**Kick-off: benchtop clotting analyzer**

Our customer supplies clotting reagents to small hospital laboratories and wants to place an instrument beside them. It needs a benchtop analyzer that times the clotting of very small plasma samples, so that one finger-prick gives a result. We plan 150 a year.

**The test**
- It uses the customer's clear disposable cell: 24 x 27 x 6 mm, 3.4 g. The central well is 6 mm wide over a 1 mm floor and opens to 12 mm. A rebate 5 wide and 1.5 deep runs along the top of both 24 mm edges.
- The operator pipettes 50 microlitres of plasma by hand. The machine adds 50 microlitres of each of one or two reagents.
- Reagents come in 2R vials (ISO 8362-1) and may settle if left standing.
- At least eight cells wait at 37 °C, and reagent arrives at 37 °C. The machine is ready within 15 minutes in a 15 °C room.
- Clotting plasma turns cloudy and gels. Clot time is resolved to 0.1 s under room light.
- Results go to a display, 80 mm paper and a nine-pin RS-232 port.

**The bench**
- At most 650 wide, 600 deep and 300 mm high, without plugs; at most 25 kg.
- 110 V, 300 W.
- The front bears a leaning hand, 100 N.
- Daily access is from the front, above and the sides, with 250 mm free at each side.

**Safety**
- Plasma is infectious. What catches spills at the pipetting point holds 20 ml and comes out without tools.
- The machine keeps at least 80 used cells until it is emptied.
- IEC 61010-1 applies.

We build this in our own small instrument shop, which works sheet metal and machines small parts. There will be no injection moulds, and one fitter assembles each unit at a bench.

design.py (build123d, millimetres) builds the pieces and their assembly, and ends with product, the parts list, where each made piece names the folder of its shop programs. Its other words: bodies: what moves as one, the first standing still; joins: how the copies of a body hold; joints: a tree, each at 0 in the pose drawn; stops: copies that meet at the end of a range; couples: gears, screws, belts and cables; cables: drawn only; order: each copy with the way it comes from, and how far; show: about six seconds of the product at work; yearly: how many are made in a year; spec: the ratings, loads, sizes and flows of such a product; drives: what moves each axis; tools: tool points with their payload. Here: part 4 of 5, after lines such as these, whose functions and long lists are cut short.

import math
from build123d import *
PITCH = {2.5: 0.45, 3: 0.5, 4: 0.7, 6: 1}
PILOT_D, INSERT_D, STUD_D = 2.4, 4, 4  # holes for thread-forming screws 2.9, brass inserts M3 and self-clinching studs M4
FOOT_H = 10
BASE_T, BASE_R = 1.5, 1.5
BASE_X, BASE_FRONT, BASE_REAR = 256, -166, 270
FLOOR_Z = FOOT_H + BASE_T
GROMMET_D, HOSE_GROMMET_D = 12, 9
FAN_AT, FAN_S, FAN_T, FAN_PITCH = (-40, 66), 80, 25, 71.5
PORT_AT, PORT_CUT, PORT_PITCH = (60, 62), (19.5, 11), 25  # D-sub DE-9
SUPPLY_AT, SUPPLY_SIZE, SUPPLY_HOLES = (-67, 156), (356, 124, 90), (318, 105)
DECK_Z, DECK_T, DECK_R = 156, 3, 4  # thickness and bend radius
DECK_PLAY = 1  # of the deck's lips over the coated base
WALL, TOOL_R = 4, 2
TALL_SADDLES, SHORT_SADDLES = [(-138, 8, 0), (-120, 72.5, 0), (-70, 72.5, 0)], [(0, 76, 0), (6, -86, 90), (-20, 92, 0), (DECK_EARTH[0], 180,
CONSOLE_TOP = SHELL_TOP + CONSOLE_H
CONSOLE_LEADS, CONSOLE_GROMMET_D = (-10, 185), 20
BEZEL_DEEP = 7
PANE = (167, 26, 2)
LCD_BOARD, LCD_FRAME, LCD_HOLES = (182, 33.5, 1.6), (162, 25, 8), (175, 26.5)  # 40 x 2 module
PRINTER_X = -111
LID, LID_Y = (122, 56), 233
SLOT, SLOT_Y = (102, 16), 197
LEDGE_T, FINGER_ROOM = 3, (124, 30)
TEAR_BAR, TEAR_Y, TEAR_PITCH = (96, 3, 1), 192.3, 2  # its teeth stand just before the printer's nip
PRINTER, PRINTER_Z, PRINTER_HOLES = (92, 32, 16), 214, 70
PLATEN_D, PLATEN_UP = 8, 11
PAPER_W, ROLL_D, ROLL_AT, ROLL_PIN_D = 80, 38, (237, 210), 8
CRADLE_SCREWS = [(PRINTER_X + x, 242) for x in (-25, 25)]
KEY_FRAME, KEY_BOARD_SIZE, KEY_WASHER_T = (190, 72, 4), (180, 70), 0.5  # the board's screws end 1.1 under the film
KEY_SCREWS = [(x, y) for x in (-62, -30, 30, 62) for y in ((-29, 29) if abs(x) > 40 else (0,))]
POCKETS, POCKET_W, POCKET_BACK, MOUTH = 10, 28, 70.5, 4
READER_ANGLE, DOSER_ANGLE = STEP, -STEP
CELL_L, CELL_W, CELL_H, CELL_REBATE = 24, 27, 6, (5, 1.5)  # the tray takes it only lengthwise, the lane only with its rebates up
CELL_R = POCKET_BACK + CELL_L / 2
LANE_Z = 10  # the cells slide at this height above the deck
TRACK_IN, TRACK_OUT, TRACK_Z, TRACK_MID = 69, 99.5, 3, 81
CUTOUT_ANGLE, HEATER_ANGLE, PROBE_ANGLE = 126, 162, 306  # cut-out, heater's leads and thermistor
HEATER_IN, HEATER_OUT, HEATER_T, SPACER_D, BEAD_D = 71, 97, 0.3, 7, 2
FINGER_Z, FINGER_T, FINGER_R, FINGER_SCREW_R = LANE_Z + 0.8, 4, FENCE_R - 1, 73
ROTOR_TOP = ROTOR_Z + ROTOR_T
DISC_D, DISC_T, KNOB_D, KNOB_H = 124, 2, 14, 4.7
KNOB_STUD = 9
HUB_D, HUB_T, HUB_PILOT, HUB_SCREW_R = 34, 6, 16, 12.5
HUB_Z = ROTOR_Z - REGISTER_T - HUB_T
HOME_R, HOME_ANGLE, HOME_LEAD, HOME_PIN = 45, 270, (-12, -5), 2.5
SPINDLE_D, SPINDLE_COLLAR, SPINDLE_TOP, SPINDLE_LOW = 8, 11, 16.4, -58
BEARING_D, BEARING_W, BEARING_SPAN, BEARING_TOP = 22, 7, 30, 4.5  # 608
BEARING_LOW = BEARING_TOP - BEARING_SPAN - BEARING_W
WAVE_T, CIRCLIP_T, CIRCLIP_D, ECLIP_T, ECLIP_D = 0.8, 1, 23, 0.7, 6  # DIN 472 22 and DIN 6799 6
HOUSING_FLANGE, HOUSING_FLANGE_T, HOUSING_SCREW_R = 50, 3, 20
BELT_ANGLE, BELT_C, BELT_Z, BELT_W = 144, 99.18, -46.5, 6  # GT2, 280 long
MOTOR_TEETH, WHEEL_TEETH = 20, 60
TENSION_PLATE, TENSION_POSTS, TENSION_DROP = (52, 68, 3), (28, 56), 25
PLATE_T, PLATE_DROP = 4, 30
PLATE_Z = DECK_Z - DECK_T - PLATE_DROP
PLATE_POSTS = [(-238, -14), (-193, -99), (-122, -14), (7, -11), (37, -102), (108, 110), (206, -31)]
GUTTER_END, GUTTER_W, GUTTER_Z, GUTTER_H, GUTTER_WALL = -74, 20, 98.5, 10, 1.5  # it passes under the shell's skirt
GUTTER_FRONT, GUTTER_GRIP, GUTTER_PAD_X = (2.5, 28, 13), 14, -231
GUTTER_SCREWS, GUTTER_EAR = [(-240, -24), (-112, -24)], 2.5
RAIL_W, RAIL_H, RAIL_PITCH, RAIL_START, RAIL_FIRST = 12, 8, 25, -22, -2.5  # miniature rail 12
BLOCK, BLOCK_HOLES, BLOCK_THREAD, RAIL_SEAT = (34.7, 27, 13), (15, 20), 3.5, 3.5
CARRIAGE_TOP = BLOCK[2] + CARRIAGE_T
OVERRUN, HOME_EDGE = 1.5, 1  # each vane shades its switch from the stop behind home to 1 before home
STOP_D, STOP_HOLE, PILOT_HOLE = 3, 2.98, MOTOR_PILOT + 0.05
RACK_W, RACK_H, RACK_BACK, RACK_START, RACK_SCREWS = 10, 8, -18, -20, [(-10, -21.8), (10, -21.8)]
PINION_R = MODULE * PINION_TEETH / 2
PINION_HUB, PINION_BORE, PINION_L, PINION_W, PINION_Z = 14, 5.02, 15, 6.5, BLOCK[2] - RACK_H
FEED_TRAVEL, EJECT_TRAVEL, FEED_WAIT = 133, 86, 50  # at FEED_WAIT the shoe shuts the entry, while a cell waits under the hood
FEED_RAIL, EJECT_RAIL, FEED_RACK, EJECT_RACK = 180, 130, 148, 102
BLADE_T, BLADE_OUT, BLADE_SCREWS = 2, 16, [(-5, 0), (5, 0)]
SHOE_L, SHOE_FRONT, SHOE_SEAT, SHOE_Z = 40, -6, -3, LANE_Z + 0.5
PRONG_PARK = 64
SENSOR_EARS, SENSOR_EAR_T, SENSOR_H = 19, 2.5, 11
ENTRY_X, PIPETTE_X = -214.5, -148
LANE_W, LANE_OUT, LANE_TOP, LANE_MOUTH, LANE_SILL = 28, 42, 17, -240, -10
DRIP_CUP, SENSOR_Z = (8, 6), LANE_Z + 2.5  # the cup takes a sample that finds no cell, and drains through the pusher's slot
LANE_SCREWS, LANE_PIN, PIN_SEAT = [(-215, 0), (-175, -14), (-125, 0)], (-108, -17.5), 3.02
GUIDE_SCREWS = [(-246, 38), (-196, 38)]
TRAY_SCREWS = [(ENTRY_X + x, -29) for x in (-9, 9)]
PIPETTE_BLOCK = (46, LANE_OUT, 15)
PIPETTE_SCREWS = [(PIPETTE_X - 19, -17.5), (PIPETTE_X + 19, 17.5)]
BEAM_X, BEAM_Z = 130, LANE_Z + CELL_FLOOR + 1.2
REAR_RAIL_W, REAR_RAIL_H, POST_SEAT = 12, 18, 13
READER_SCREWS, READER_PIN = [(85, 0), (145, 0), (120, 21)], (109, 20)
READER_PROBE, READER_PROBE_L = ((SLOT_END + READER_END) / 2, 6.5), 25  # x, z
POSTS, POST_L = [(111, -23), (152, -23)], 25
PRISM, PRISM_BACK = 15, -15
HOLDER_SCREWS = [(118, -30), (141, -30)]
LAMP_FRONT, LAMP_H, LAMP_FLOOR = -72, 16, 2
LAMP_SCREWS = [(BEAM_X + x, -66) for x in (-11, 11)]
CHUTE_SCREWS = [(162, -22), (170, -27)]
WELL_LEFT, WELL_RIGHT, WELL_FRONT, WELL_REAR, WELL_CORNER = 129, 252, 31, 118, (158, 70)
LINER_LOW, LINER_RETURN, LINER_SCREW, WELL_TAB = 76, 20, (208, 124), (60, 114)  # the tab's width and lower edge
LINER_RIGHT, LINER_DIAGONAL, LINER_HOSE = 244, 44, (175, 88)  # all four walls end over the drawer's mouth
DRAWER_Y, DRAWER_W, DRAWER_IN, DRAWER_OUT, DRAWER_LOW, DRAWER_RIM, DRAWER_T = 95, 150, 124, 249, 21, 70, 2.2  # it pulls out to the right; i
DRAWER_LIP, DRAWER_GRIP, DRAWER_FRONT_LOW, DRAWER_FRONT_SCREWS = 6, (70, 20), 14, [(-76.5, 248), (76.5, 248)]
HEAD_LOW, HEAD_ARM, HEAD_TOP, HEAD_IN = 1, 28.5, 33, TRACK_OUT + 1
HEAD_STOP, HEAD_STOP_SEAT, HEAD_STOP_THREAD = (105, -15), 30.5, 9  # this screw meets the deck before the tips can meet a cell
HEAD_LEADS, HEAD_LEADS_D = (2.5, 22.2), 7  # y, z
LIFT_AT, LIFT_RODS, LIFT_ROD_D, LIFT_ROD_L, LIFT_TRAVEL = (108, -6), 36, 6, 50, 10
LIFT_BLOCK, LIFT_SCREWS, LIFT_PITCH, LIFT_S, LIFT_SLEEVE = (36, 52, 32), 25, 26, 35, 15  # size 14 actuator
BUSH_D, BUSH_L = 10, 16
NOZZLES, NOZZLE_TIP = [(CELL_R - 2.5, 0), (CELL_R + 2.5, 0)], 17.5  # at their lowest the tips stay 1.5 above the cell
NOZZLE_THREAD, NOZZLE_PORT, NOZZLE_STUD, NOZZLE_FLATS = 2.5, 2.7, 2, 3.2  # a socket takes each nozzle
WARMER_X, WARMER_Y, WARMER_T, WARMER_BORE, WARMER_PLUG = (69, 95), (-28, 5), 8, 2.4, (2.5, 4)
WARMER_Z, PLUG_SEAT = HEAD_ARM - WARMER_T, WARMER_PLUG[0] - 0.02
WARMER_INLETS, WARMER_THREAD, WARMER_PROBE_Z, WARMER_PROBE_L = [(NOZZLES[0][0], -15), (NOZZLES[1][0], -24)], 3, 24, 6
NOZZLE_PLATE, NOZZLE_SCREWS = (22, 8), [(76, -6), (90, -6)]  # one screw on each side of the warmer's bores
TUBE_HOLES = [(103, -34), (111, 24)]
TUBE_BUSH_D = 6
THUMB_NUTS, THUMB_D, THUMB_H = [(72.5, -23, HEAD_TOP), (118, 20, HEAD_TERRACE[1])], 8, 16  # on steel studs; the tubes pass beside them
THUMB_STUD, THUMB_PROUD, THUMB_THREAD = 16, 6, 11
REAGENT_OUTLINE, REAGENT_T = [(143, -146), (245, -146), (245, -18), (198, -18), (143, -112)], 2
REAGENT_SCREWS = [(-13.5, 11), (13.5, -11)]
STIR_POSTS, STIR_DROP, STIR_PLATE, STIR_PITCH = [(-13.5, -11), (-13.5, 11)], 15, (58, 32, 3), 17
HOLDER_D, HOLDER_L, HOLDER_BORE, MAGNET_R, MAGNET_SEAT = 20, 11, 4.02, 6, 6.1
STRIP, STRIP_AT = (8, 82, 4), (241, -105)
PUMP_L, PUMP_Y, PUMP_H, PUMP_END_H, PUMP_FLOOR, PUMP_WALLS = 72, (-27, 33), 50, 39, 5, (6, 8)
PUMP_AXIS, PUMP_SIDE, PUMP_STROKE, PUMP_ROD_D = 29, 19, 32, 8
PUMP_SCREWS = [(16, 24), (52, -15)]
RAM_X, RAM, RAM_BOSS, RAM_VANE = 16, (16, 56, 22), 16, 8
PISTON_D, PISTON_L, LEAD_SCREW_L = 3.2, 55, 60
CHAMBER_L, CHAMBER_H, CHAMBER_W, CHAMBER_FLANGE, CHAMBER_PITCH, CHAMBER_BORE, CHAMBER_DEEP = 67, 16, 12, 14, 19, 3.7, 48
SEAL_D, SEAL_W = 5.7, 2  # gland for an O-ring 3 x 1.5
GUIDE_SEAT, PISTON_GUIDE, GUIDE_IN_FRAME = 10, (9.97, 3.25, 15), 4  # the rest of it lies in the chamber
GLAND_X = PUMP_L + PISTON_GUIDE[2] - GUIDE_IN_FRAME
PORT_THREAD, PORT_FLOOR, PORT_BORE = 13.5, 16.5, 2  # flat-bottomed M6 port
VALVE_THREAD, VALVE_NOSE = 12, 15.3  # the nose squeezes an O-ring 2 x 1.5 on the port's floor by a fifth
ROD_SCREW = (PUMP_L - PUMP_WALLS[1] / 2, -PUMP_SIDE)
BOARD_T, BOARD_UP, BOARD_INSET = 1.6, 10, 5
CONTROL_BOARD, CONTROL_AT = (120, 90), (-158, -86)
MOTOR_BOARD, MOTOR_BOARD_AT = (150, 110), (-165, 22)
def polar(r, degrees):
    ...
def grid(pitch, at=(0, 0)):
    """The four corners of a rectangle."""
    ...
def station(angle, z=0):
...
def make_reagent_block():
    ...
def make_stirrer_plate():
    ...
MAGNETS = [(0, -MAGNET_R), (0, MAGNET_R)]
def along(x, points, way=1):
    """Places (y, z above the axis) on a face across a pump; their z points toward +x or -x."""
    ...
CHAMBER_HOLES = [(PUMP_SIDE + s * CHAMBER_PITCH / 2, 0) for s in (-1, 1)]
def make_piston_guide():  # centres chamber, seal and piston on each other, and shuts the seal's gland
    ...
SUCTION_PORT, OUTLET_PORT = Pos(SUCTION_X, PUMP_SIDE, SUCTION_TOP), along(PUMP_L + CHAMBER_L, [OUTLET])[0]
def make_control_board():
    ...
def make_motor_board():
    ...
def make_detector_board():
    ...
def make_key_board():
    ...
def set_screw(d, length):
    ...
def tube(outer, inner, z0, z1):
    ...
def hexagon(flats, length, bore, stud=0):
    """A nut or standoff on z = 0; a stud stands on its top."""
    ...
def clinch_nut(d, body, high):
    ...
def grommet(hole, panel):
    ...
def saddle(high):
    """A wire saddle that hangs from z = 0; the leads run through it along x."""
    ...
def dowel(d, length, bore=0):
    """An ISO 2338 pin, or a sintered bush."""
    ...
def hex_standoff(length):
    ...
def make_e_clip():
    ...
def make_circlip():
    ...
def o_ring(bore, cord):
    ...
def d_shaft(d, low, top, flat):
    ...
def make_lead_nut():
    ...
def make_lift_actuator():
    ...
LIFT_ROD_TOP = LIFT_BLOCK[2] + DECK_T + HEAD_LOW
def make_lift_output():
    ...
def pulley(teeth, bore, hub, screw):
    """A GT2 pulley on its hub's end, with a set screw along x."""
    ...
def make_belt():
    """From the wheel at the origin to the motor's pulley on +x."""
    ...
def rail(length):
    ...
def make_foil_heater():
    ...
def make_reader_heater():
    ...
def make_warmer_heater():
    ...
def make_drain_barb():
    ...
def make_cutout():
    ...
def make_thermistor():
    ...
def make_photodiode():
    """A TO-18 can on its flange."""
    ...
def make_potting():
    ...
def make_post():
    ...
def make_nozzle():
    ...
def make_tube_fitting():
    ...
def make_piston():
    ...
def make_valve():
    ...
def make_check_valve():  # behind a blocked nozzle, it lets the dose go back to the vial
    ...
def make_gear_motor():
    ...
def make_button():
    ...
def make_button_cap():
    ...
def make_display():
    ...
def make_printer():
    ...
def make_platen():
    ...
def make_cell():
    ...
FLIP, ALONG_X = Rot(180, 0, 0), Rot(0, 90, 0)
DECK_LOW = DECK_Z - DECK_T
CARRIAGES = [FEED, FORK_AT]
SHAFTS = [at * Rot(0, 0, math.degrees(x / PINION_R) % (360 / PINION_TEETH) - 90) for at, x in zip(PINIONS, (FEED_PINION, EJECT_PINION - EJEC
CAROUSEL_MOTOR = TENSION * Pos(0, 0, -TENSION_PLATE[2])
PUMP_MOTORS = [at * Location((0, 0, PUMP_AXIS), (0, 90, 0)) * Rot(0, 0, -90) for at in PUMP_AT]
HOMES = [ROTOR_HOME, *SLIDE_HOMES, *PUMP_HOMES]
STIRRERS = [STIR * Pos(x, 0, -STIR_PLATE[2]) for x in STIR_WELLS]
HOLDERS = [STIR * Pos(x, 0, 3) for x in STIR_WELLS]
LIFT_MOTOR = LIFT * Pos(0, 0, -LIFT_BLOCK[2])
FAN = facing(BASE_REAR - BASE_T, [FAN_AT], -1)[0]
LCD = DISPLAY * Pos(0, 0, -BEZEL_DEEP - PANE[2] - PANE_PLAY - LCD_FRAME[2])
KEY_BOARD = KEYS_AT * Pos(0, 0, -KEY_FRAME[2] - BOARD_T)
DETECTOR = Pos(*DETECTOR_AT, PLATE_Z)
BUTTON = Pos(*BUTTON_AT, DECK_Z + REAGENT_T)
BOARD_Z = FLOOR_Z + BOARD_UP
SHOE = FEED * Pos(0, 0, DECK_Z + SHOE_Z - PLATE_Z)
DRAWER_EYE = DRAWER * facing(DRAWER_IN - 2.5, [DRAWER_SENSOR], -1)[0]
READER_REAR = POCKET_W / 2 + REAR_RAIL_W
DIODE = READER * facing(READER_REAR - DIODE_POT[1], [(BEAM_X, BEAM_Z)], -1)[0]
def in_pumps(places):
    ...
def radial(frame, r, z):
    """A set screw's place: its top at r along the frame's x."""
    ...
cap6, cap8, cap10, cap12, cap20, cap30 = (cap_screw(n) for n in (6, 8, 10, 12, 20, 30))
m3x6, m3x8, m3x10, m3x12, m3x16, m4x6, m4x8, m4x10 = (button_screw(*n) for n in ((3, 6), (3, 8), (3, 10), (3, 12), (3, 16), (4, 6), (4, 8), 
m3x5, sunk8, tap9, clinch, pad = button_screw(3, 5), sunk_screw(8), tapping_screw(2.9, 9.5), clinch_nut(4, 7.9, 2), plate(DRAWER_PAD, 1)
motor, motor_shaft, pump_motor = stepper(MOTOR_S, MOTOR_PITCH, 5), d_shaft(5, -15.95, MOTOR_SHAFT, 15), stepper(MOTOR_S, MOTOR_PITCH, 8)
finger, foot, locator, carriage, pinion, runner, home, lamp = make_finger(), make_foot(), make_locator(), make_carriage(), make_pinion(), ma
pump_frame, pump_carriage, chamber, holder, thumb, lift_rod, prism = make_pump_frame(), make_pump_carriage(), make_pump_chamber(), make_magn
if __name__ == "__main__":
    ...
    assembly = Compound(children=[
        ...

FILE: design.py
        *[at * hex_standoff(BOARD_UP) for at in above(FLOOR_BOARD_HOLES, FLOOR_Z) + above(DETECTOR_HOLES, 0, DETECTOR)],  # Board standoff
        *[at * m3x6 for at in below(FLOOR_BOARD_HOLES, FOOT_H)],  # Standoff screw
        Pos(*CONTROL_AT, BOARD_Z) * make_control_board(),  # Control board-1
        Pos(*MOTOR_BOARD_AT, BOARD_Z) * make_motor_board(),  # Motor board-1
        DETECTOR * Pos(0, 0, BOARD_UP) * make_detector_board(),  # Detector board-1
        *[at * m3x6 for at in above(FLOOR_BOARD_HOLES, BOARD_Z + BOARD_T) + above(DETECTOR_HOLES, BOARD_UP + BOARD_T, DETECTOR)],  # Board screw
        *[at * m3x8 for at in below(DETECTOR_HOLES, -PLATE_T, DETECTOR)],  # Detector screw
        *[at * pump_frame for at in PUMP_AT],  # Pump frame
        *[at * m4x6 for at in in_pumps(below(PUMP_SCREWS, -BASE_T))],  # Pump screw, thread lock
        *[at * pump_motor for at in PUMP_MOTORS],  # Pump motor
        *[at * tube(8, 0, -15.95, LEAD_SCREW_L) for at in PUMP_MOTORS],  # Lead screw
        *[at * make_lead_nut() for at in in_pumps(along(RAM_X, [(0, 0)]))],  # Lead nut
        *[at * cap12 for at in in_pumps(along(RAM_X - 3.5, [(y, x) for x, y in NUT_HOLES], -1))],  # Lead nut screw, thread lock
        *[at * cap10 for at in in_pumps(along(PUMP_WALLS[0], MOTOR_HOLES))],  # Pump motor screw
        *[at * pump_carriage for at in PUMP_AT],  # Pump carriage
        *[at * tube(PUMP_ROD_D, 0, 0, PUMP_L) for at in in_pumps(along(0, [(-PUMP_SIDE, 0)]))],  # Pump rod
        *[at * set_screw(3, 6) for at in in_pumps(above([ROD_SCREW], PUMP_END_H))],  # Rod set screw, thread lock
        *[at * make_piston() for at in in_pumps(along(RAM_X + RAM[0], [(PUMP_SIDE, 0)]))],  # Piston
        *[at * make_piston_guide() for at in in_pumps(along(PUMP_L - GUIDE_IN_FRAME, [(PUMP_SIDE, 0)]))],  # Piston guide
        *[at * o_ring(3, 1.5) for at in in_pumps(along(GLAND_X + SEAL_W / 2, [(PUMP_SIDE, 0)]))],  # Piston seal
        *[at * chamber for at in PUMP_AT],  # Pump chamber
        *[at * cap20 for at in in_pumps(along(PUMP_L + CHAMBER_FLANGE, CHAMBER_HOLES))],  # Chamber screw
        *[at * Pos(0, 0, -(VALVE_NOSE + PORT_FLOOR) / 2) * o_ring(2, 1.5) for at in in_pumps([OUTLET_PORT, SUCTION_PORT])],  # Valve seal
        *[at * make_valve() for at in in_pumps([OUTLET_PORT])],  # Reagent valve
        *[at * make_check_valve() for at in in_pumps([SUCTION_PORT])],  # Check valve
        *[at * home for at in HOMES],  # Home switch
        *[p * m3x6 for at in HOMES for p in above(EAR_HOLES, SENSOR_EAR_T, at)],  # Home switch screw
        HUB * Pos(*polar(HOME_R, HOME_ANGLE), ROTOR_TOP - 12) * dowel(HOME_PIN, 12),  # Home pin-1
        Location() * make_deck(),  # Deck-1
        *[at * m4x8 for at in facing(BASE_FRONT - DECK_T, RIM_HOLES, -1) + facing(BASE_REAR + DECK_PLAY + DECK_T, RIM_HOLES, 1)],  # Deck screw
        Pos(*CONSOLE_LEADS, DECK_Z) * grommet(CONSOLE_GROMMET_D, DECK_T),  # Console grommet-1
        *[at * grommet(LEAD_HOLE_D, DECK_T) for at in LEAD_HOLES],  # Lead grommet
        *[at * tube(TUBE_BUSH_D, 4, -DECK_T, 0) for at in above(TUBE_HOLES, 0, DOSER)],  # Tube bush
        *[Location((x, y, DECK_LOW), (0, 0, turn)) * saddle(21) for x, y, turn in TALL_SADDLES],  # Tall saddle
        *[Location((x, y, DECK_LOW), (0, 0, turn)) * saddle(11) for x, y, turn in SHORT_SADDLES],  # Short saddle
        *[at * Pos(0, 0, -DECK_T) * dowel(3, 10) for at in DECK_PINS],  # Deck pin
        *[at * locator for at in LOCATORS],  # Locator

        *[at * Pos(0, 0, -DECK_T) * FLIP * m3x8 for at in LOCATORS],  # Locator screw
        Pos(0, 0, PLATE_Z) * make_drive_plate(),  # Drive plate-1
        *[at * Pos(0, 0, -PLATE_T) * dowel(STOP_D, 12) for at in STOPS],  # Stop pin
        GUTTER * make_gutter_guide(),  # Gutter guide-1
        GUTTER * facing(-GUTTER_PAD_SEAT, [(GUTTER_PAD_X, GUTTER_H / 2)], 1)[0] * Rot(0, 0, 90) * pad,  # Gutter pad-1
        GUTTER * make_feed_gutter(),  # Feed gutter-1
        *[at * m3x6 for at in below(GUTTER_SCREWS, PLATE_Z - PLATE_T - GUTTER_EAR)],  # Gutter screw
        *[at * hex_standoff(PLATE_DROP) for at in above(PLATE_POSTS, PLATE_Z)],  # Plate standoff
        *[at * sunk8 for at in above(PLATE_POSTS, DECK_Z) + above(LIFT_HOLES, DECK_T, LIFT) + above(REAGENT_SCREWS, DECK_T, WELLS)],  # Sunk screw
        *[at * cap10 for at in below(PLATE_POSTS, PLATE_Z - PLATE_T)],  # Plate screw
        *[at * motor for at in [CAROUSEL_MOTOR, *[p * Pos(0, 0, -PLATE_T) for p in PINIONS]]],  # Stepper motor
        *[at * motor_shaft for at in [CAROUSEL_MOTOR, *[p * Pos(0, 0, -PLATE_T) for p in SHAFTS]]],  # Stepper shaft
        *[at * cap6 for at in above(MOTOR_HOLES, 0, TENSION)],  # Carousel motor screw
        *[p * cap8 for at in PINIONS for p in above(MOTOR_HOLES, 0, at)],  # Slide motor screw
        FEED * rail(FEED_RAIL),  # Feed rail-1
        EJECT * rail(EJECT_RAIL),  # Ejector rail-1
        FEED * runner,  # Feed rail block-1
        FORK_AT * runner,  # Ejector rail block-1
        *[at * cap8 for at in above(FEED_RAIL_SCREWS, RAIL_SEAT, FEED) + above(EJECT_RAIL_SCREWS, RAIL_SEAT, EJECT)],  # Rail screw
        *[at * Pos(0, 0, BLOCK[2]) * carriage for at in CARRIAGES],  # Carriage
        *[p * cap8 for at in CARRIAGES for p in above(grid(BLOCK_HOLES), CARRIAGE_TOP, at)],  # Carriage screw, thread lock
        FEED * Pos(0, 0, PINION_Z) * make_feed_rack(),  # Feed rack-1
        FORK_AT * Pos(0, 0, PINION_Z) * make_ejector_rack(),  # Ejector rack-1
        *[p * cap12 for at in CARRIAGES for p in above(RACK_SCREWS, CARRIAGE_TOP, at)],  # Rack screw, thread lock
        *[at * Pos(0, 0, PINION_Z) * pinion for at in SHAFTS],  # Pinion
        *[radial(at, 6, PINION_Z + PINION_SCREW_Z) * set_screw(3, 4) for at in SHAFTS],  # Pinion set screw, thread lock
        FEED * Pos(0, 0, CARRIAGE_TOP) * make_pusher(),  # Pusher-1
        SHOE * make_pusher_shoe(),  # Pusher shoe-1
        SHOE * facing(SHOE_SEAT, [(0, CELL_H / 2)], -1)[0] * m3x16,  # Shoe screw, thread lock-1
        FORK_AT * Pos(0, 0, CARRIAGE_TOP) * Rot(0, 0, 180) * make_fork(),  # Ejector fork-1
        *[p * cap6 for at in CARRIAGES for p in above(BLADE_SCREWS, CARRIAGE_TOP + BLADE_T, at)],  # Blade screw, thread lock
        TENSION * make_tension_plate(),  # Tension plate-1
        *[at * hex_standoff(TENSION_DROP) for at in above(grid(TENSION_POSTS), 0, TENSION)],  # Motor standoff
        *[at * m3x8 for at in above(grid(TENSION_POSTS), TENSION_DROP + PLATE_T, TENSION) + below(grid(TENSION_POSTS), -TENSION_PLATE[2], TENSION)],  # Tension screw
        station(BELT_ANGLE, PULLEY_Z) * Pos(BELT_C, 0) * pulley(MOTOR_TEETH, 5, 16, 3),  # Motor pulley-1
        radial(station(BELT_ANGLE, PULLEY_Z), BELT_C + 6, 3.5) * set_screw(3, 4),  # Pulley set screw, thread lock-1
        station(0, PULLEY_Z) * pulley(WHEEL_TEETH, SPINDLE_D, 20, 4),  # Spindle pulley-1
        radial(HUB, FLAT_R + 6, PULLEY_Z + 3.5) * set_screw(4, 6),  # Spindle set screw, thread lock-1
        station(BELT_ANGLE, BELT_Z) * make_belt(),  # Timing belt-1
        HUB * make_bearing_housing(),  # Bearing housing-1
        *[at * m3x6 for at in above(HOUSING_HOLES, HOUSING_FLANGE_T, HUB)],  # Housing screw
        HUB * make_spindle(),  # Spindle-1
        *[station(0, z) * tube(12.5, SPINDLE_D, 0, BEARING_W) for z in (BEARING_TOP - BEARING_W, BEARING_LOW)],  # Bearing inner ring
        *[station(0, z) * tube(BEARING_D, 12.6, 0, BEARING_W) for z in (BEARING_TOP - BEARING_W, BEARING_LOW)],  # Bearing outer ring
        station(0, BEARING_LOW + BEARING_W) * tube(11, 8.2, 0, BEARING_SPAN - BEARING_W),  # Bearing spacer-1
        station(0, BEARING_LOW + BEARING_W) * make_outer_spacer(),  # Outer spacer-1
        station(0, BEARING_LOW - ECLIP_T) * make_e_clip(),  # Spindle clip-1
        station(0, BEARING_LOW - WAVE_T) * tube(21.6, 17.8, 0, WAVE_T),  # Wave washer-1
        station(0, CIRCLIP_Z) * make_circlip(),  # Housing circlip-1
        station(0, HUB_Z) * make_hub(),  # Hub-1
        radial(HUB, FLAT_R + 6, HUB_Z + HUB_T / 2) * set_screw(3, 6),  # Hub set screw, thread lock-1
        HUB * make_rotor(),  # Rotor-1
        *[at * sunk8 for at in above(HUB_HOLES, ROTOR_TOP, HUB)],  # Rotor screw, thread lock
        *[station(a) * finger for a in FINGER_ANGLES],  # Pocket wedge
        *[station(a) * Pos(FINGER_SCREW_R, 0, ROTOR_TOP) * m3x6 for a in FINGER_ANGLES],  # Wedge screw, thread lock
        station(0, ROTOR_TOP) * make_disc(),  # Centre disc-1
        station(0, ROTOR_TOP + DISC_T) * make_knob(),  # Knob-1
        HUB * make_insulation(),  # Insulation-1
        station(0, TRACK_Z) * make_heated_track(),  # Heated track-1
        *[at * tube(SPACER_D, 3.2, 0, TRACK_Z) for at in above(TRACK_HOLES, 0, HUB) + above(READER_SCREWS, 0, READER)],  # Track spacer
        *[at * m3x12 for at in below(TRACK_HOLES, -DECK_T, HUB) + below(READER_SCREWS, -DECK_T, READER)],  # Track screw
        station(0, TRACK_Z) * make_foil_heater(),  # Foil heater-1
        HUB * Pos(*DRAIN, TRACK_Z) * make_drain_barb(),  # Drain barb-1
        station(CUTOUT_ANGLE, TRACK_Z) * Pos(TRACK_MID, 0) * make_cutout(),  # Thermal cut-out-1
        station(PROBE_ANGLE, TRACK_Z) * Pos(TRACK_MID, 0) * make_thermistor(),  # Thermistor-1
        HUB * make_cover(),  # Carousel cover-1
        HUB * make_feed_track(),  # Feed track-1
        HUB * make_tray(),  # Tray-1
        *[at * m3x8 for at in below(LANE_SCREWS, -DECK_T, HUB)],  # Station screw
        *[at * m3x10 for at in below(TRAY_SCREWS, -DECK_T, HUB)],  # Tray screw
        station(0, LANE_TOP) * make_pipette_guide(),  # Pipette guide-1
        *[at * cap20 for at in above(PIPETTE_SCREWS, LANE_TOP + PIPETTE_BLOCK[2], HUB)],  # Pipette guide screw
        HUB * Pos(PIPETTE_X, 0, LANE_TOP + PIPETTE_BLOCK[2] - 0.5) * o_ring(12, 2),  # Pipette cushion-1
        HUB * facing(LANE_W / 2 + 0.5, [(PIPETTE_X, SENSOR_Z)], 1)[0] * tube(4, 0, 0, 15),  # Cell sensor-1
        *[at * hexagon(7, 3.2, 4) for at in (HUB * facing(LANE_OUT / 2, [(PIPETTE_X, SENSOR_Z)], 1)[0], DRAWER_EYE * Pos(0, 0, 2))],  # Sensor nut
        HUB * make_feed_guide(),  # Feed guide-1
        HUB * make_hood(),  # Hood-1
        *[at * tap9 for at in below(GUIDE_SCREWS, -DECK_T, HUB) + below(CHUTE_SCREWS, -DECK_T, READER)],  # Cover screw
        READER * make_reader_track(),  # Reader track-1
        station(READER_ANGLE, TRACK_Z) * make_reader_heater(),  # Reader heater-1
        READER * facing(READER_REAR, [READER_PROBE], 1)[0] * tube(BEAD_D, 0, -READER_PROBE_L, 0),  # Reader thermistor-1
        READER * make_prism_holder(),  # Prism holder-1
        *[at * m3x16 for at in above(HOLDER_SCREWS, POST_SEAT, READER)],  # Holder screw
        *[READER * Pos(BEAM_X, PRISM_BACK, z) * prism for z in (BEAM_Z - PRISM / 2, PLATE_Z - DECK_Z + LAMP_FLOOR)],  # Prism
        *[at * make_post() for at in above(POSTS, POST_SEAT, READER)],  # Reader post
        READER * Pos(*POSTS[1], POST_SEAT) * tube(8, 5.2, 0, POST_L),  # Post sleeve-1
        DIODE * make_photodiode(),  # Photodiode-1
        DIODE * make_potting(),  # Diode potting-1
        station(READER_ANGLE, PLATE_Z - DECK_Z) * make_lamp_block(),  # Lamp block-1
        *[at * cap20 for at in above(LAMP_SCREWS, PLATE_Z - DECK_Z + LAMP_H, READER)],  # Lamp block screw
        READER * facing(LAMP_FRONT - 1, [(BEAM_X, PLATE_Z - DECK_Z + LAMP_FLOOR + PRISM / 2)], 1)[0] * lamp,  # Reader lamp-1
        READER * make_chute(),  # Chute-1
        Location() * make_waste_liner(),  # Waste liner-1
        Location() * make_liner_front(),  # Liner front-1
        facing(LINER_FRONT, [LINER_HOSE], -1)[0] * grommet(HOSE_GROMMET_D, BASE_T),  # Hose grommet-1
        facing(WELL_REAR + DECK_T, [LINER_SCREW], 1)[0] * clinch_nut(3, 6.3, 1.5),  # Liner nut-1
        facing(WELL_REAR - BASE_T, [LINER_SCREW], -1)[0] * m3x6,  # Liner screw-1
        LIFT * make_lift_block(),  # Lift block-1
        *[at * dowel(BUSH_D, BUSH_L, LIFT_ROD_D) for at in above(ROD_HOLES, -1 - BUSH_L, LIFT)],  # Lift bush
        LIFT_MOTOR * make_lift_actuator(),  # Lift actuator-1
        LIFT_MOTOR * make_lift_output(),  # Lift actuator rod-1
        *[at * cap30 for at in above(grid((LIFT_PITCH, LIFT_PITCH)), -6, LIFT)],  # Actuator screw
        DOSER * make_dispenser_head(),  # Dispenser head-1
        *[at * lift_rod for at in above(ROD_HOLES, DECK_T + ROD_SEAT - LIFT_ROD_L, LIFT)],  # Lift rod
        LIFT * Pos(0, 0, DECK_T + HEAD_SCREW_SEAT) * cap30,  # Head screw, thread lock-1
        DOSER * Pos(*HEAD_STOP, HEAD_STOP_SEAT) * cap30,  # Head stop screw-1
        DOSER * make_reagent_warmer(),  # Reagent warmer-1
        *[DOSER * at * dowel(*WARMER_PLUG) for at in facing(WARMER_Y[1], [p[:2] for p in WARMER_BORES], -1)],  # Warmer plug
        station(DOSER_ANGLE, WARMER_Z) * make_warmer_heater(),  # Warmer heater-1
        DOSER * across(WARMER_X[1], [(HEAD_LEADS[0], WARMER_PROBE_Z)])[0] * tube(BEAD_D, 0, -WARMER_PROBE_L, 0),  # Warmer thermistor-1
        *[at * make_tube_fitting() for at in above(WARMER_INLETS, HEAD_ARM, DOSER)],  # Tube fitting
        *[at * make_nozzle() for at in above(NOZZLES, WARMER_Z, DOSER)],  # Nozzle
        station(DOSER_ANGLE, HEAD_TOP) * make_nozzle_plate(),  # Nozzle plate-1
        *[at * m3x10 for at in above(NOZZLE_SCREWS, HEAD_TOP + 1, DOSER)],  # Nozzle screw
        *[DOSER * Pos(*p) * Pos(0, 0, THUMB_PROUD) * set_screw(4, THUMB_STUD) for p in THUMB_NUTS],  # Thumb stud, thread lock
        *[DOSER * Pos(*p) * thumb for p in THUMB_NUTS],  # Thumb nut
        Pos(0, 0, DECK_Z) * make_reagent_plate(),  # Reagent plate-1
        Pos(*STRIP_AT, DECK_Z + REAGENT_T) * make_edge_strip(),  # Edge strip-1
        BUTTON * make_button(),  # Prime switch-1
        BUTTON * make_button_cap(),  # Prime switch cap-1
        WELLS * make_reagent_block(),  # Reagent block-1
        *[at * hexagon(5.5, STIR_DROP, 3, 6) for at in above(STIR_POSTS, 0, STIR)],  # Stirrer standoff
        STIR * make_stirrer_plate(),  # Stirrer plate-1
        *[at * m3x8 for at in below(STIR_POSTS, -STIR_PLATE[2], STIR)],  # Stirrer plate screw
        *[at * make_gear_motor() for at in STIRRERS],  # Stirrer motor
        *[at * d_shaft(4, -8.95, 12, 8) for at in STIRRERS],  # Stirrer shaft
        *[at * m3x6 for at in above(STIR_HOLES, 0, STIR)],  # Stirrer motor screw
        *[at * holder for at in HOLDERS],  # Magnet holder
        *[radial(at, 9.5, 2.5) * set_screw(3, 8) for at in HOLDERS],  # Holder set screw, thread lock
        *[p * tube(6, 0, 0, 3) for at in HOLDERS for p in above(MAGNETS, HOLDER_L - 3, at)],  # Magnet
        Pos(PRINTER_X, 0, DECK_Z) * make_printer_bracket(),  # Printer bracket-1
        *[at * m3x6 for at in above(CRADLE_SCREWS, DECK_Z + BASE_T)],  # Bracket screw
        Pos(PRINTER_X, SLOT_Y, PRINTER_Z) * make_printer(),  # Printer-1
        Pos(PRINTER_X, SLOT_Y, PRINTER_Z + PLATEN_UP) * ALONG_X * make_platen(),  # Platen-1
        *[at * m3x6 for at in below([(PRINTER_X + s * PRINTER_HOLES / 2, SLOT_Y) for s in (-1, 1)], PRINTER_Z - BASE_T)],  # Printer screw
        Pos(PRINTER_X, *ROLL_AT) * ALONG_X * make_roll_spindle(),  # Roll spindle-1
        Pos(PRINTER_X, *ROLL_AT) * ALONG_X * tube(ROLL_D, ROLL_PIN_D + 0.1, -PAPER_W / 2, PAPER_W / 2),  # Paper roll-1
        Location() * make_shell(),  # Shell-1
        *[at * Pos(0, 0, -WALL - DECK_T) * FLIP * clinch for at in SIDE_SCREWS],  # Shell nut
        *[at * m4x10 for at in SIDE_SCREWS],  # Shell screw
        KEYS_AT * make_keypad(),  # Keypad-1
        KEYS_AT * Pos(0, 0, -KEY_FRAME[2]) * make_key_frame(),  # Key frame-1
        KEY_BOARD * make_key_board(),  # Key board-1
        *[at * tube(INSERT_D, 3, -3, 0) for at in below(KEY_SCREWS, -KEY_FRAME[2], KEYS_AT)],  # Key frame insert
        *[at * tube(7, 3.2, 0, KEY_WASHER_T) for at in below(KEY_SCREWS, 0, KEY_BOARD)],  # Key board washer
        *[at * m3x5 for at in below(KEY_SCREWS, -KEY_WASHER_T, KEY_BOARD)],  # Key board screw
        Location() * make_console(),  # Console-1
        DISPLAY * make_bezel(),  # Display bezel-1
        DISPLAY * Pos(0, 0, -BEZEL_DEEP - PANE[2]) * make_display_window(),  # Display window-1
        LCD * make_display(),  # Display-1
        *[at * tap9 for at in below(grid(LCD_HOLES), -LCD_BOARD[2], LCD)],  # Display screw
        Pos(PRINTER_X, LID_Y, CONSOLE_TOP - WALL - LEDGE_T) * make_printer_ledge(),  # Printer ledge-1
        Pos(PRINTER_X, TEAR_Y, CONSOLE_TOP - WALL) * make_tear_bar(),  # Tear bar-1
        Pos(PRINTER_X, LID_Y, CONSOLE_TOP - WALL) * make_printer_lid(),  # Printer lid-1
        *[at * make_cell() for at in (HUB * Pos(PIPETTE_X, 0, LANE_Z), DOSER * Pos(CELL_R, 0, LANE_Z))],  # Test cell
    ])


# ================================================================ product
CREAM, BLUE, BLACK_ALU = "#f3efdc", "#38598c", "black anodised"
ALU, SHEET_ALU, STEEL, STAINLESS, ACETAL = "aluminium 6061-T6", "aluminium 5052-H32", "steel DC01", "stainless steel 304", "acetal (POM)"
MADE = {
    "Base": (STEEL, "#27427a paint"), "Apron pan": (STEEL, "#27427a paint"), "Service cover": (STEEL, "#27427a paint"), "Pump door": (STEEL, "#27427a paint"), "Deck": (SHEET_ALU, BLUE + " paint"),
    "Shell": ("ABS V0", CREAM + " plastic"), "Console": ("ABS V0", CREAM + " plastic"), "Display bezel": ("PA12", CREAM + " paint"), "Display window": ("acrylic", "#0f2450 plastic"),
    "Printer lid": ("ABS", CREAM + " plastic"), "Printer ledge": ("ABS", "#2c2c2a plastic"), "Printer bracket": (STEEL, "zinc steel"), "Roll spindle": (ACETAL, "white plastic"),
    "Keypad": ("PET", "#e9b93a plastic"), "Key frame": ("ABS", "black plastic"), "Apron block": ("ABS", "black plastic"), "Key rest": ("ABS", "black plastic"), "Tear bar": (STAINLESS, "stainless steel"),
    "Waste liner": (STEEL, "#b8923c paint"), "Liner front": (STEEL, "#b8923c paint"), "Drawer guide": (STEEL, "zinc steel"), "Waste drawer": ("PP", "#d8d8d0 plastic"), "Drawer front": (STEEL, "#27427a paint"),
    "Drawer housing": (STEEL, "zinc steel"), "Well seal": ("foam", "dark grey plastic"), "Feed gutter": ("PA12", "#d8d8d0 paint"), "Gutter guide": ("PA12", "#d8d8d0 paint"), "Drip tray": ("ABS", "#d8d8d0 plastic"),
    "Rotor": (ALU, "aluminium"), "Pocket wedge": (ALU, "aluminium"), "Centre disc": (ACETAL, "#eef2dc plastic"), "Knob": (ALU, "#eef0e0 paint"), "Hub": (ALU, "aluminium"),
    "Spindle": ("stainless steel 303", "stainless steel"), "Bearing housing": (ALU, "aluminium"), "Outer spacer": (ALU, "aluminium"), "Heated track": (ALU, "aluminium"), "Insulation": ("foam", "dark grey plastic"),
    "Carousel cover": ("acrylic", "clear"), "Locator": (ALU, BLACK_ALU), "Tension plate": (SHEET_ALU, "aluminium"),
    "Drive plate": (SHEET_ALU, "aluminium"), "Carriage": (ALU, "aluminium"), "Feed rack": ("brass C360", "brass"), "Ejector rack": ("brass C360", "brass"),
    "Pinion": ("stainless steel 303", "stainless steel"), "Pusher": (STAINLESS, "stainless steel"), "Pusher shoe": (ACETAL, "black plastic"), "Ejector fork": (STAINLESS, "stainless steel"),
    "Feed track": (ALU, BLACK_ALU), "Pipette guide": (ACETAL, "black plastic"), "Tray": (ACETAL, "#22282a plastic"), "Feed guide": ("PA12", CREAM + " paint"), "Hood": ("PA12", CREAM + " paint"),
    "Reader track": (ALU, "aluminium"), "Prism holder": (ALU, BLACK_ALU), "Lamp block": (ALU, BLACK_ALU), "Chute": ("PA12", "#d4d4cc plastic"),
    "Dispenser head": (ACETAL, "#f4f0e2 plastic"), "Nozzle plate": (STAINLESS, "stainless steel"), "Thumb nut": (ACETAL, "#eed9a0 plastic"), "Lift block": (ALU, "aluminium"),
    "Lift rod": ("stainless steel 303", "ground steel"), "Reagent warmer": ("stainless steel 316", "stainless steel"),
    "Reagent plate": (SHEET_ALU, "#eef0e2 paint"), "Edge strip": (ALU, "aluminium"), "Reagent block": (ALU, BLACK_ALU), "Stirrer plate": (SHEET_ALU, "aluminium"), "Magnet holder": (ALU, "aluminium"),
    "Pump frame": (ALU, "aluminium"), "Pump carriage": (ACETAL, "black plastic"), "Piston guide": (ACETAL, "white plastic"), "Pump chamber": ("acrylic", "clear"),
    "Control board": ("FR4", "green plastic"), "Motor board": ("FR4", "green plastic"), "Detector board": ("FR4", "green plastic"), "Key board": ("FR4", "green plastic"),
}

STANDARD = {
    "CLINCH M4": ["Clinch nut", "Hatch nut", "Shell nut", "Drawer housing nut"], "STUD M4x12": ["Earth stud"], "CLINCH M3": ["Liner nut"], "ISO4032 M3": ["Inlet nut", "Drawer nut"], "ISO4032 M4": ["Sensor nut"],
    "ISO7380 M4x10": ["Foot screw", "Fan screw", "Guard screw", "Shell screw"], "ISO7380 M4x8": ["Supply screw", "Deck screw"],
    "ISO7380 M4x6": ["Pump screw, thread lock", "Pan screw", "Drawer guide screw", "Drawer housing screw", "Hatch screw"],
    "ISO7380 M3x16": ["Holder screw", "Shoe screw, thread lock"], "ISO7380 M3x12": ["Track screw"], "ISO7380 M3x10": ["Tray screw", "Nozzle screw"],
    "ISO7380 M3x8": ["Inlet screw", "Detector screw", "Locator screw", "Tension screw", "Station screw", "Stirrer plate screw", "Drawer screw"],
    "ISO7380 M3x6": ["Port screw", "Standoff screw", "Board screw", "Home switch screw", "Wedge screw, thread lock", "Liner screw", "Stirrer motor screw", "Printer screw", "Housing screw", "Bracket screw", "Gutter screw"],
    "ISO4762 M3x6": ["Carousel motor screw", "Blade screw, thread lock"], "ISO4762 M3x8": ["Slide motor screw", "Rail screw", "Carriage screw, thread lock"], "ISO4762 M3x10": ["Pump motor screw", "Plate screw"],
    "ISO4762 M3x12": ["Lead nut screw, thread lock", "Rack screw, thread lock"], "ISO4762 M3x20": ["Pipette guide screw", "Lamp block screw", "Chamber screw"], "ISO4762 M3x30": ["Actuator screw", "Head screw, thread lock", "Head stop screw"],
    "ISO10642 M3x8": ["Sunk screw", "Rotor screw, thread lock"], "TAPPING 2.9x9.5": ["Cover screw", "Display screw", "Apron screw"],
    "ISO7380 M3x5": ["Key board screw"], "NYLON M3": ["Key board washer"], "INSERT M3x3": ["Key frame insert"],
    "ISO4026 M3x4": ["Pinion set screw, thread lock", "Pulley set screw, thread lock"], "ISO4026 M3x6": ["Hub set screw, thread lock", "Rod set screw, thread lock"], "ISO4026 M3x8": ["Holder set screw, thread lock"],
    "ISO4026 M4x6": ["Spindle set screw, thread lock"], "ISO4026 M4x16": ["Thumb stud, thread lock"],
    "ISO2338 2.5x4": ["Warmer plug"], "ISO2338 2.5x12": ["Home pin"], "ISO2338 3x10": ["Deck pin"], "ISO2338 3x12": ["Stop pin"], "DIN6799 6": ["Spindle clip"], "MAGNET 6x3": ["Magnet"],
    "BEARING 608": ["Bearing inner ring", "Bearing outer ring"],
}


def thread(d, start, end, male=False, pitch=None):
    return {"male": male, "d": d, "pitch": pitch or PITCH[d], "from": list(start), "to": list(end)}


def upright(d, points, z0, z1, male=False):
    return [thread(d, (*p, z0), (*p, z1), male) for p in points]


def bought(name, material, finish, grams, threads=(), **more):
    return {"bought": name, "material": material, "finish": finish, "grams": grams, **({"threads": list(threads)} if threads else {}), **more}


def standoff(length):
    deep = min(8, length / 2)
    return bought(f"hexagon standoff M3 x {length}, female-female, 5.5 across flats, brass", "brass", "brass", round(0.208 * length - 0.32, 2), upright(3, O, 0, deep) + upright(3, O, length, length - deep))


O = [(0, 0)]
STEPPER = "NEMA stepper motor 17, 42 x 34, D shaft 5, 0.26 N m, 1.3 A"
SCREW_MOTOR = "lead screw stepper motor NEMA 17 x 34, 0.26 N m, 1.3 A, Tr8 x 2, 60 long"
ACTUATOR = "captive linear stepper actuator size 14, 12.7 stroke, lead 1, 0.6 A, 100 N, with home switch"
GEAR_MOTOR = "spur gear motor 25 x 48, 24 V 2 W, 300 rpm, 0.03 N m, with suppression capacitor"
FAN_UNIT = "axial fan 80 x 80 x 25 with brushless motor, 24 V 2.4 W, 64 m3/h, with M4 inserts"
PRINTER_UNIT = "thermal printer mechanism 80 mm with stepper, paper sensor and serial controller, 24 V 20 W"
SWITCH_UNIT = "lit push button switch 15 x 21, snap-in, momentary, 24 V 1 A"
FEED_GUIDE, EJECT_GUIDE = (f"profile rail and carriage miniature 12, standard, {n} long, 2.84 kN" for n in (FEED_RAIL, EJECT_RAIL))
BOUGHT = {
    "Foot": bought("rubber foot 20 x 10, screw hole M4, 9 kg", "rubber", "black rubber", 4),
    "Keypad grommet": bought("snap-in nylon grommet for a 12 mm hole, bore 9, 1.5 mm panel", "PA6", "black plastic", 0.4, flexible=True),
    "Console grommet": bought("snap-in nylon grommet for a 20 mm hole, bore 17, 3 mm panel", "PA6", "black plastic", 0.9, flexible=True),
    "Hose grommet": bought("snap-in nylon grommet for a 9 mm hole, bore 6, 1.5 mm panel", "PA6", "black plastic", 0.2, flexible=True),
    "Lead grommet": bought("snap-in split nylon grommet for a 12 mm hole, bore 9, 3 mm panel", "PA6", "black plastic", 0.5, flexible=True),
    "Tall saddle": bought("self-adhesive nylon wire saddle, window 14 x 21", "PA6", "white plastic", 0.9),
    **{name: bought("self-adhesive nylon wire saddle, window 14 x 11", "PA6", "white plastic", 0.8) for name in ("Short saddle", "Wall saddle")},
    "Tube bush": bought("nylon bush 4 x 6 x 3", "PA6", "white plastic", 0.05),
    "Power supply": bought("linear power supply with isolating transformer and thermal fuse, 110 V 300 W in, 24 V 7.2 A out, 356 x 124 x 90", "steel", "aluminium", 4500, upright(4, grid(SUPPLY_HOLES), 0, 8)),
    "Fan frame": bought(FAN_UNIT, "PBT-GF30", "black plastic", 44, upright(4, grid((FAN_PITCH, FAN_PITCH)), 0, 10) + upright(4, grid((FAN_PITCH, FAN_PITCH)), FAN_T, FAN_T - 10)),
    "Fan rotor": bought(FAN_UNIT, "PBT-GF30", "dark grey plastic", 30), "Fan guard": bought("wire finger guard for a fan 80 x 80, holes on 71.5", "steel", "chrome", 15),
    "Mains inlet": bought("IEC appliance inlet C14 with 4 A time-lag fuse and filter, 250 V, screwed", "PA6 V0", "black plastic", 45),
    "Mains switch": bought("two-pole rocker switch, snap-in, cut-out 30 x 22, 16 A 250 V, marked I and O, with insulated push-on terminals", "PA6 V0", "black plastic", 18),
    "Serial port": bought("D-sub socket DE-9, RS-232, with M3 inserts", "steel", "nickel", 9, upright(3, [(s * PORT_PITCH / 2, 0) for s in (-1, 1)], 0, -5)),
    **{name: bought("self-adhesive EPDM foam pad 30 x 8 x 5", "foam", "dark grey plastic", 0.2) for name in ("Drawer pad", "Gutter pad", "Drip tray pad")},
    "Earth terminal": bought("ring terminal M4, 1.5 mm2, toothed", "copper", "tin", 1), "Earth nut": bought("serrated flange nut M4, class 8, zinc plated", "steel", "zinc steel", 1.46, upright(4, O, 0, 4.6)),
    "Board standoff": standoff(BOARD_UP), "Plate standoff": standoff(PLATE_DROP), "Motor standoff": standoff(TENSION_DROP),
    "Stirrer standoff": bought("hexagon standoff M3 x 15, male-female, 5.5 across flats, brass", "brass", "nickel", 3, upright(3, O, 0, 8) + upright(3, O, STIR_DROP, STIR_DROP + 6, True)),
    "Stepper motor": bought(STEPPER, "steel", "black paint", 216, upright(3, MOTOR_HOLES, 0, -4.5)), "Stepper shaft": bought(STEPPER, "stainless steel 303", "ground steel", 6),
    "Pump motor": bought(SCREW_MOTOR, "steel", "black paint", 214, upright(3, MOTOR_HOLES, 0, -4.5)), "Lead screw": bought(SCREW_MOTOR, STAINLESS, "stainless steel", 30),
    "Lead nut": bought(SCREW_MOTOR, "brass", "brass", 14),
    "Pump rod": bought("hardened and ground shaft 8 h6 x 72", "hardened shaft steel", "ground steel", 28.4),
    "Piston": bought("zirconia pump piston 3.2 x 59 with stainless head 8 x 6", "ceramic", "white plastic", 5),
    "Valve seal": {"bought": "ORING 2x1.5", "material": "rubber FKM"},
    "Piston seal": {"bought": "ORING 3x1.5", "material": "rubber FKM"}, "Pipette cushion": {"bought": "ORING 12x2", "material": "rubber FKM", "finish": "#7a3020 rubber"},
    "Reagent valve": bought("two-way isolation solenoid valve 24 V 2.5 W, normally shut, PTFE, seat lifts at 3 bar, M6 stud, ferrule fitting for tube 1.6", "PPS-GF40", "black plastic", 35, upright(6, O, 0, -VALVE_THREAD, True)),
    "Check valve": bought("combined check and relief valve, admits at 0.1 bar, relieves backward at 3 bar, M6 stud, finger-tight ferrule fitting for tube 2.2", "PEEK", "#d8c8a0 plastic", 1.2, upright(6, O, 0, -VALVE_THREAD, True)),
    "Home switch": bought("slotted optical home switch, 5 mm gap, 5 V, with leads and plug", "PC", "black plastic", 2),
    "Feed rail": bought(FEED_GUIDE, "stainless steel 420", "ground steel", 114), "Ejector rail": bought(EJECT_GUIDE, "stainless steel 420", "ground steel", 81),
    "Feed rail block": bought(FEED_GUIDE, "stainless steel 420", "ground steel", 34, upright(3, grid(BLOCK_HOLES), BLOCK[2], BLOCK[2] - BLOCK_THREAD)),
    "Ejector rail block": bought(EJECT_GUIDE, "stainless steel 420", "ground steel", 34, upright(3, grid(BLOCK_HOLES), BLOCK[2], BLOCK[2] - BLOCK_THREAD)),
    "Motor pulley": bought("timing pulley GT2, 20 teeth, 6 mm belt, bore 5", ALU, "aluminium", 6, [thread(3, (2.5, 0, 3.5), (8, 0, 3.5))]),
    "Spindle pulley": bought("timing pulley GT2, 60 teeth, 6 mm belt, bore 8", ALU, "aluminium", 32, [thread(4, (4, 0, 3.5), (10, 0, 3.5))]),
    "Timing belt": bought("timing belt GT2, 2 mm pitch, 6 wide, endless, 280 long, 140 teeth", "rubber", "black rubber", 2.1, flexible=True),
    "Bearing spacer": bought("spacer sleeve 11 x 8.2 x 23, steel", "steel", "zinc steel", 8),
    "Wave washer": bought("wave spring washer for bearing 608, 21.6 x 17.8 x 0.3, free height 1.6, 30 N", "spring steel", "blackened steel", 0.3, flexible=True),
    "Housing circlip": bought("internal circlip DIN 472 22 x 1", "spring steel", "blackened steel", 1, flexible=True),
    "Track spacer": bought("insulating spacer 7 x 3.2 x 3", "PPS-GF40", "#c8b890 plastic", 0.2),
    "Foil heater": bought("polyimide foil heater 24 V 40 W, self-adhesive, with thermal fuse", "polyimide", "#c87820 plastic", 5),
    "Reader heater": bought("polyimide foil heater 24 V 6 W, self-adhesive, with thermostat 55 C and thermal fuse", "polyimide", "#c87820 plastic", 0.5),
    "Warmer heater": bought("polyimide foil heater 24 V 3 W, self-adhesive, with thermostat 55 C and thermal fuse", "polyimide", "#c87820 plastic", 0.3),
    "Reader thermistor": bought("NTC thermistor probe 10 k, 2 x 25, with leads", STAINLESS, "stainless steel", 0.4),
    "Warmer thermistor": bought("NTC thermistor probe 10 k, 2 x 6, with leads", STAINLESS, "stainless steel", 0.1),
    "Drain barb": bought("hose barb M6, for hose of 4 bore, with thread sealant", "PA6", "white plastic", 0.4, upright(6, O, 0, 4.5, True)),
    "Thermal cut-out": bought("bimetal disc thermostat, 55 C, opens when hot, 10 A, M4 stud", "bakelite", "black plastic", 6, upright(4, O, 0, 5, True)),
    "Thermistor": bought("NTC thermistor probe 10 k, M3 stud", "brass", "brass", 2, upright(3, O, 0, 5, True)),
    **{name: bought("reflective optical sensor M4 x 15, 5 V, with lead and plug", STAINLESS, "stainless steel", 1.4, upright(4, O, 0, 15, True)) for name in ("Cell sensor", "Drawer sensor")},
    "Prism": bought("right-angle prism 15, glass, gold-coated hypotenuse", "glass", "#f0cf98 plastic", 4.2),
    "Reader post": bought("shoulder screw 5 x 25, M4, stainless", STAINLESS, "stainless steel", 6, upright(4, O, 0, -7, True)),
    "Post sleeve": bought("spacer sleeve 8 x 5.2 x 25, stainless", STAINLESS, "stainless steel", 6),
    "Photodiode": bought("silicon photodiode in a TO-18 metal can, red filter window, isolated case, with screened lead and plug", "steel", "nickel", 0.5),
    "Diode potting": bought("opaque black epoxy potting resin", "epoxy", "black plastic", 0.1), "Reader lamp": {"bought": "LED 5", "finish": "red plastic"},
    "Lift bush": bought("sintered bronze bush 6 x 10 x 16", "sintered bronze", "bronze", 5.31),
    "Lift actuator": bought(ACTUATOR, "steel", "black paint", 160, upright(3, grid((LIFT_PITCH, LIFT_PITCH)), 0, -4.5)),
    "Lift actuator rod": bought(ACTUATOR, "stainless steel 303", "stainless steel", 10, upright(3, O, LIFT_ROD_TOP, LIFT_ROD_TOP - 8)),
    "Nozzle": bought("screw-in dispensing needle 23 gauge, 0.64 x 0.33, M2.5, with PTFE seal", "stainless steel 316", "stainless steel", 0.2, upright(NOZZLE_THREAD, O, 0, NOZZLE_STUD, True)),
    "Tube fitting": bought("compression fitting M3 for tube 1.6 x 0.8, 5 across flats, with PTFE seal", "PEEK", "#e8dcb8 plastic", 0.2, upright(3, O, 0, 0.5 - WARMER_THREAD, True)),
    "Prime switch": bought(SWITCH_UNIT, "PC", "black plastic", 5), "Prime switch cap": bought(SWITCH_UNIT, "PC", "#4f8df0 plastic", 1),
    "Stirrer motor": bought(GEAR_MOTOR, "steel", "zinc steel", 85, upright(3, [(0, s * STIR_PITCH / 2) for s in (-1, 1)], 0, -4)), "Stirrer shaft": bought(GEAR_MOTOR, "steel", "ground steel", 2),
    "Printer": bought(PRINTER_UNIT, "PC", "black plastic", 70, upright(3, [(s * PRINTER_HOLES / 2, 0) for s in (-1, 1)], 0, 5)), "Platen": bought(PRINTER_UNIT, "steel", "black rubber", 9),
    "Paper roll": bought("thermal paper roll 80 x 38", "paper", "white plastic", 70, prop=True),
    "Display": bought("character LCD module 4002, 40 x 2, 182 x 33.5, 5 V, with LED backlight and I2C interface", "FR4", "#123a30 plastic", 75),
    "Test cell": bought("disposable test cell 24 x 27 x 6, 250 microlitres", "PS", "clear", 3.4, prop=True),
}
PIECES = {name: {"folder": name.lower().replace(" ", "_"), "material": m, "finish": f} for name, (m, f) in MADE.items()}
PIECES |= {name: {"bought": size} for size, names in STANDARD.items() for name in names} | BOUGHT
PIECES["Keypad"]["flexible"] = True
PIECES["Nozzle screw"]["finish"] = "blackened steel"
for name in ("Wedge screw, thread lock", "Shell screw", "Deck pin", "Track screw", "Holder screw", "Shoe screw, thread lock", "Warmer plug", "Pipette guide screw", "Head stop screw", "Drawer screw", "Drawer nut"):
    PIECES[name]["finish"] = "stainless steel"
PIECES["Warmer plug"]["material"] = "stainless steel 316"
PIECES["Knob"]["threads"] = upright(4, O, -1.5, -KNOB_STUD, True)
PIECES["Thumb nut"]["threads"] = upright(4, O, 0, THUMB_THREAD)
PIECES["Spindle"]["threads"] = upright(4, O, SPINDLE_TOP, SPINDLE_TOP - SPINDLE_THREAD)
PIECES["Dispenser head"]["threads"] = upright(4, [THUMB_NUTS[1][:2]], THUMB_NUTS[1][2], THUMB_NUTS[1][2] - THUMB_THREAD)
PIECES["Reagent warmer"]["threads"] = upright(4, [THUMB_NUTS[0][:2]], HEAD_ARM, WARMER_Z)


def n(name, *numbers):
    """Copies of a piece: n("Pin", 3) is 1 to 3, n("Pin", 2, 4) is 2 to 4."""
    first, last = numbers if len(numbers) == 2 else (1, numbers[0])
    return [f"{name}-{k}" for k in range(first, last + 1)]


def way(frame, axis=(0, 0, 1)):
    return [round(v, 6) for v in (frame * Pos(*axis)).position - frame.position]


def spot(frame, x=0, y=0, z=0):
    return [round(v, 3) for v in (frame * Pos(x, y, z)).position]


def carriage_copies(k, rack_name, block_name, blade_name):
    return [f"Carriage-{k}", rack_name, block_name, blade_name, *n("Carriage screw, thread lock", 4 * k - 3, 4 * k), *n("Rack screw, thread lock", 2 * k - 1, 2 * k), *n("Blade screw, thread lock", 2 * k - 1, 2 * k)]


UP, DOWN, FRONT, REAR, LEFT, RIGHT = [0, 0, 1], [0, 0, -1], [0, -1, 0], [0, 1, 0], [-1, 0, 0], [1, 0, 0]
TWO = (1, 2)
BODIES = {
    "frame": ["Base-1"],
    "carousel": ["Spindle-1", "Hub-1", "Hub set screw, thread lock-1", "Rotor-1", "Centre disc-1", "Knob-1", "Home pin-1", "Spindle pulley-1", "Spindle set screw, thread lock-1", "Bearing spacer-1", "Spindle clip-1",
                 *n("Bearing inner ring", 2), *n("Rotor screw, thread lock", 4), *n("Pocket wedge", POCKETS), *n("Wedge screw, thread lock", POCKETS)],
    "carousel motor": ["Stepper shaft-1", "Motor pulley-1", "Pulley set screw, thread lock-1"],
    "feed": carriage_copies(1, "Feed rack-1", "Feed rail block-1", "Pusher-1") + ["Pusher shoe-1", "Shoe screw, thread lock-1"],
    "feed motor": ["Stepper shaft-2", "Pinion-1", "Pinion set screw, thread lock-1"],
    "ejector": carriage_copies(2, "Ejector rack-1", "Ejector rail block-1", "Ejector fork-1"),
    "ejector motor": ["Stepper shaft-3", "Pinion-2", "Pinion set screw, thread lock-2"],
    "dispenser": ["Dispenser head-1", "Lift actuator rod-1", "Head screw, thread lock-1", "Head stop screw-1", "Nozzle plate-1", *n("Lift rod", 2), *n("Nozzle", 2), *n("Nozzle screw", 2), *n("Thumb stud, thread lock", 2), *n("Thumb nut", 2),
                  "Reagent warmer-1", "Warmer heater-1", "Warmer thermistor-1", *n("Warmer plug", 2), *n("Tube fitting", 2)],
    **{f"pump {k}": [f"Pump carriage-{k}", f"Lead nut-{k}", f"Piston-{k}", *n("Lead nut screw, thread lock", 2 * k - 1, 2 * k)] for k in TWO},
    **{f"pump motor {k}": [f"Lead screw-{k}"] for k in TWO},
    **{f"stirrer {k}": [f"Stirrer shaft-{k}", f"Magnet holder-{k}", f"Holder set screw, thread lock-{k}", *n("Magnet", 2 * k - 1, 2 * k)] for k in TWO},
    "platen": ["Platen-1"], "fan": ["Fan rotor-1"], "drawer": ["Waste drawer-1", "Drawer front-1", *n("Drawer screw", 2), *n("Drawer nut", 2)], "gutter": ["Feed gutter-1"],
    "fresh cell": ["Test cell-1"], "dosed cell": ["Test cell-2"],
}


def joint(name, kind, at, axis, span=None, **more):
    return {"name": name, "type": kind, "on": "frame", "moves": name, "at": at, "axis": axis, **({"range": span} if span else {}), **more}


PRONG_GAP, LAST_PUSH, DRAWER_PULL = POCKET_BACK - PRONG_PARK, -PIPETTE_X - CELL_R, BASE_X - DRAWER_IN + DRAWER_LIP + 2
GUTTER_PULL = BASE_X + GUTTER_END + 2
JOINTS = [
    joint("carousel", "hinge", spot(HUB), UP),
    joint("carousel motor", "hinge", spot(CAROUSEL_MOTOR), UP),
    joint("feed", "slide", spot(FEED, z=RAIL_H), RIGHT, [-OVERRUN, FEED_TRAVEL], after={"fresh cell": LAST_PUSH}),
    joint("fresh cell", "slide", spot(HUB, PIPETTE_X, 0, LANE_Z), RIGHT, [ENTRY_X - 1 - PIPETTE_X, LAST_PUSH], lifts_off=True),
    joint("dosed cell", "slide", spot(DOSER, CELL_R, 0, LANE_Z), way(DOSER, RIGHT), [0, EJECT_TRAVEL - PRONG_GAP], on="carousel", lifts_off=True, comes_out=True, after={"carousel": READER_ANGLE - DOSER_ANGLE}),
    joint("feed motor", "hinge", spot(PINIONS[0]), UP),
    joint("ejector", "slide", spot(FORK_AT, z=RAIL_H), way(READER, RIGHT), [-OVERRUN, EJECT_TRAVEL + OVERRUN]),
    joint("ejector motor", "hinge", spot(PINIONS[1]), UP),
    joint("dispenser", "slide", spot(LIFT), UP, [0, LIFT_TRAVEL]),
    *[joint(f"pump {k}", "slide", spot(at, PUMP_HOME[0], -PUMP_SIDE, PUMP_AXIS), RIGHT, [-OVERRUN, PUMP_STROKE]) for k, at in zip(TWO, PUMP_AT)],
    *[joint(f"pump motor {k}", "hinge", spot(at), RIGHT) for k, at in zip(TWO, PUMP_MOTORS)],
    *[joint(f"stirrer {k}", "hinge", spot(at), UP) for k, at in zip(TWO, STIRRERS)],
    joint("platen", "hinge", [PRINTER_X, SLOT_Y, PRINTER_Z + PLATEN_UP], RIGHT),
    joint("fan", "hinge", spot(FAN), REAR),
    joint("drawer", "slide", spot(DRAWER, 0, BASE_X, DRAWER_RIM), RIGHT, [0, DRAWER_PULL], comes_out=True, holds_by=["Drawer pad-1", "Waste drawer-1"]),
    joint("gutter", "slide", spot(GUTTER, -BASE_X), LEFT, [0, GUTTER_PULL], comes_out=True, holds_by=["Gutter pad-1", "Feed gutter-1"]),
]
END_STOPS = [
    {"joint": "feed", "at": -OVERRUN, "between": ["Feed rail block-1", "Stop pin-1"]},
    {"joint": "ejector", "at": EJECT_TRAVEL + OVERRUN, "between": ["Ejector rail block-1", "Stop pin-3"]},
    {"joint": "ejector", "at": -OVERRUN, "between": ["Ejector rail block-1", "Stop pin-4"]},
    *[{"joint": f"pump {k}", "at": at, "between": [f"Pump carriage-{k}", f"Pump frame-{k}"]} for k in TWO for at in (-OVERRUN, PUMP_STROKE)],
    {"joint": "drawer", "at": 0, "between": ["Drawer front-1", "Base-1"]},
    {"joint": "gutter", "at": 0, "between": ["Feed gutter-1", "Base-1"]},
]
TURN_PER_MM = math.degrees(1 / PINION_R)
COUPLES = [
    {"follows": "carousel motor", "drive": "carousel", "between": ["Motor pulley-1", "Spindle pulley-1"], "belt": "Timing belt-1"},
    {"follows": "feed motor", "drive": "feed", "ratio": -TURN_PER_MM, "between": ["Pinion-1", "Feed rack-1"]},
    {"follows": "ejector motor", "drive": "ejector", "ratio": TURN_PER_MM, "between": ["Pinion-2", "Ejector rack-1"]},
    *[{"follows": f"pump motor {k}", "drive": f"pump {k}", "ratio": -180, "between": [f"Lead screw-{k}", f"Lead nut-{k}"], "unit": True} for k in TWO],
]
DRIVES = [
    {"joint": "carousel", "by": ["Stepper motor-1", "Stepper shaft-1"], "rated": 0.39, "peak": 0.48, "speed": 72},
    {"joint": "feed", "by": ["Stepper motor-2", "Stepper shaft-2"], "rated": 10, "peak": 20, "speed": 50},
    {"joint": "ejector", "by": ["Stepper motor-3", "Stepper shaft-3"], "rated": 10, "peak": 20, "speed": 40},
    {"joint": "dispenser", "by": ["Lift actuator-1", "Lift actuator rod-1"], "rated": 10, "peak": 50, "speed": 15},
    *[{"joint": f"pump {k}", "by": [f"Pump motor-{k}", f"Lead screw-{k}"], "rated": 40, "peak": 120, "speed": 15} for k in TWO],
    *[{"joint": f"stirrer {k}", "by": [f"Stirrer motor-{k}", f"Stirrer shaft-{k}"], "rated": 0.01, "peak": 0.03, "speed": 1800} for k in TWO],
    {"joint": "platen", "by": ["Printer-1", "Platen-1"], "rated": 0.02, "peak": 0.04, "speed": 120},
    {"joint": "fan", "by": ["Fan frame-1", "Fan rotor-1"], "rated": 0.003, "peak": 0.005, "speed": 18000},
]


def joined(how, host, copies):
    return [[copy, host, how] for copy in copies]
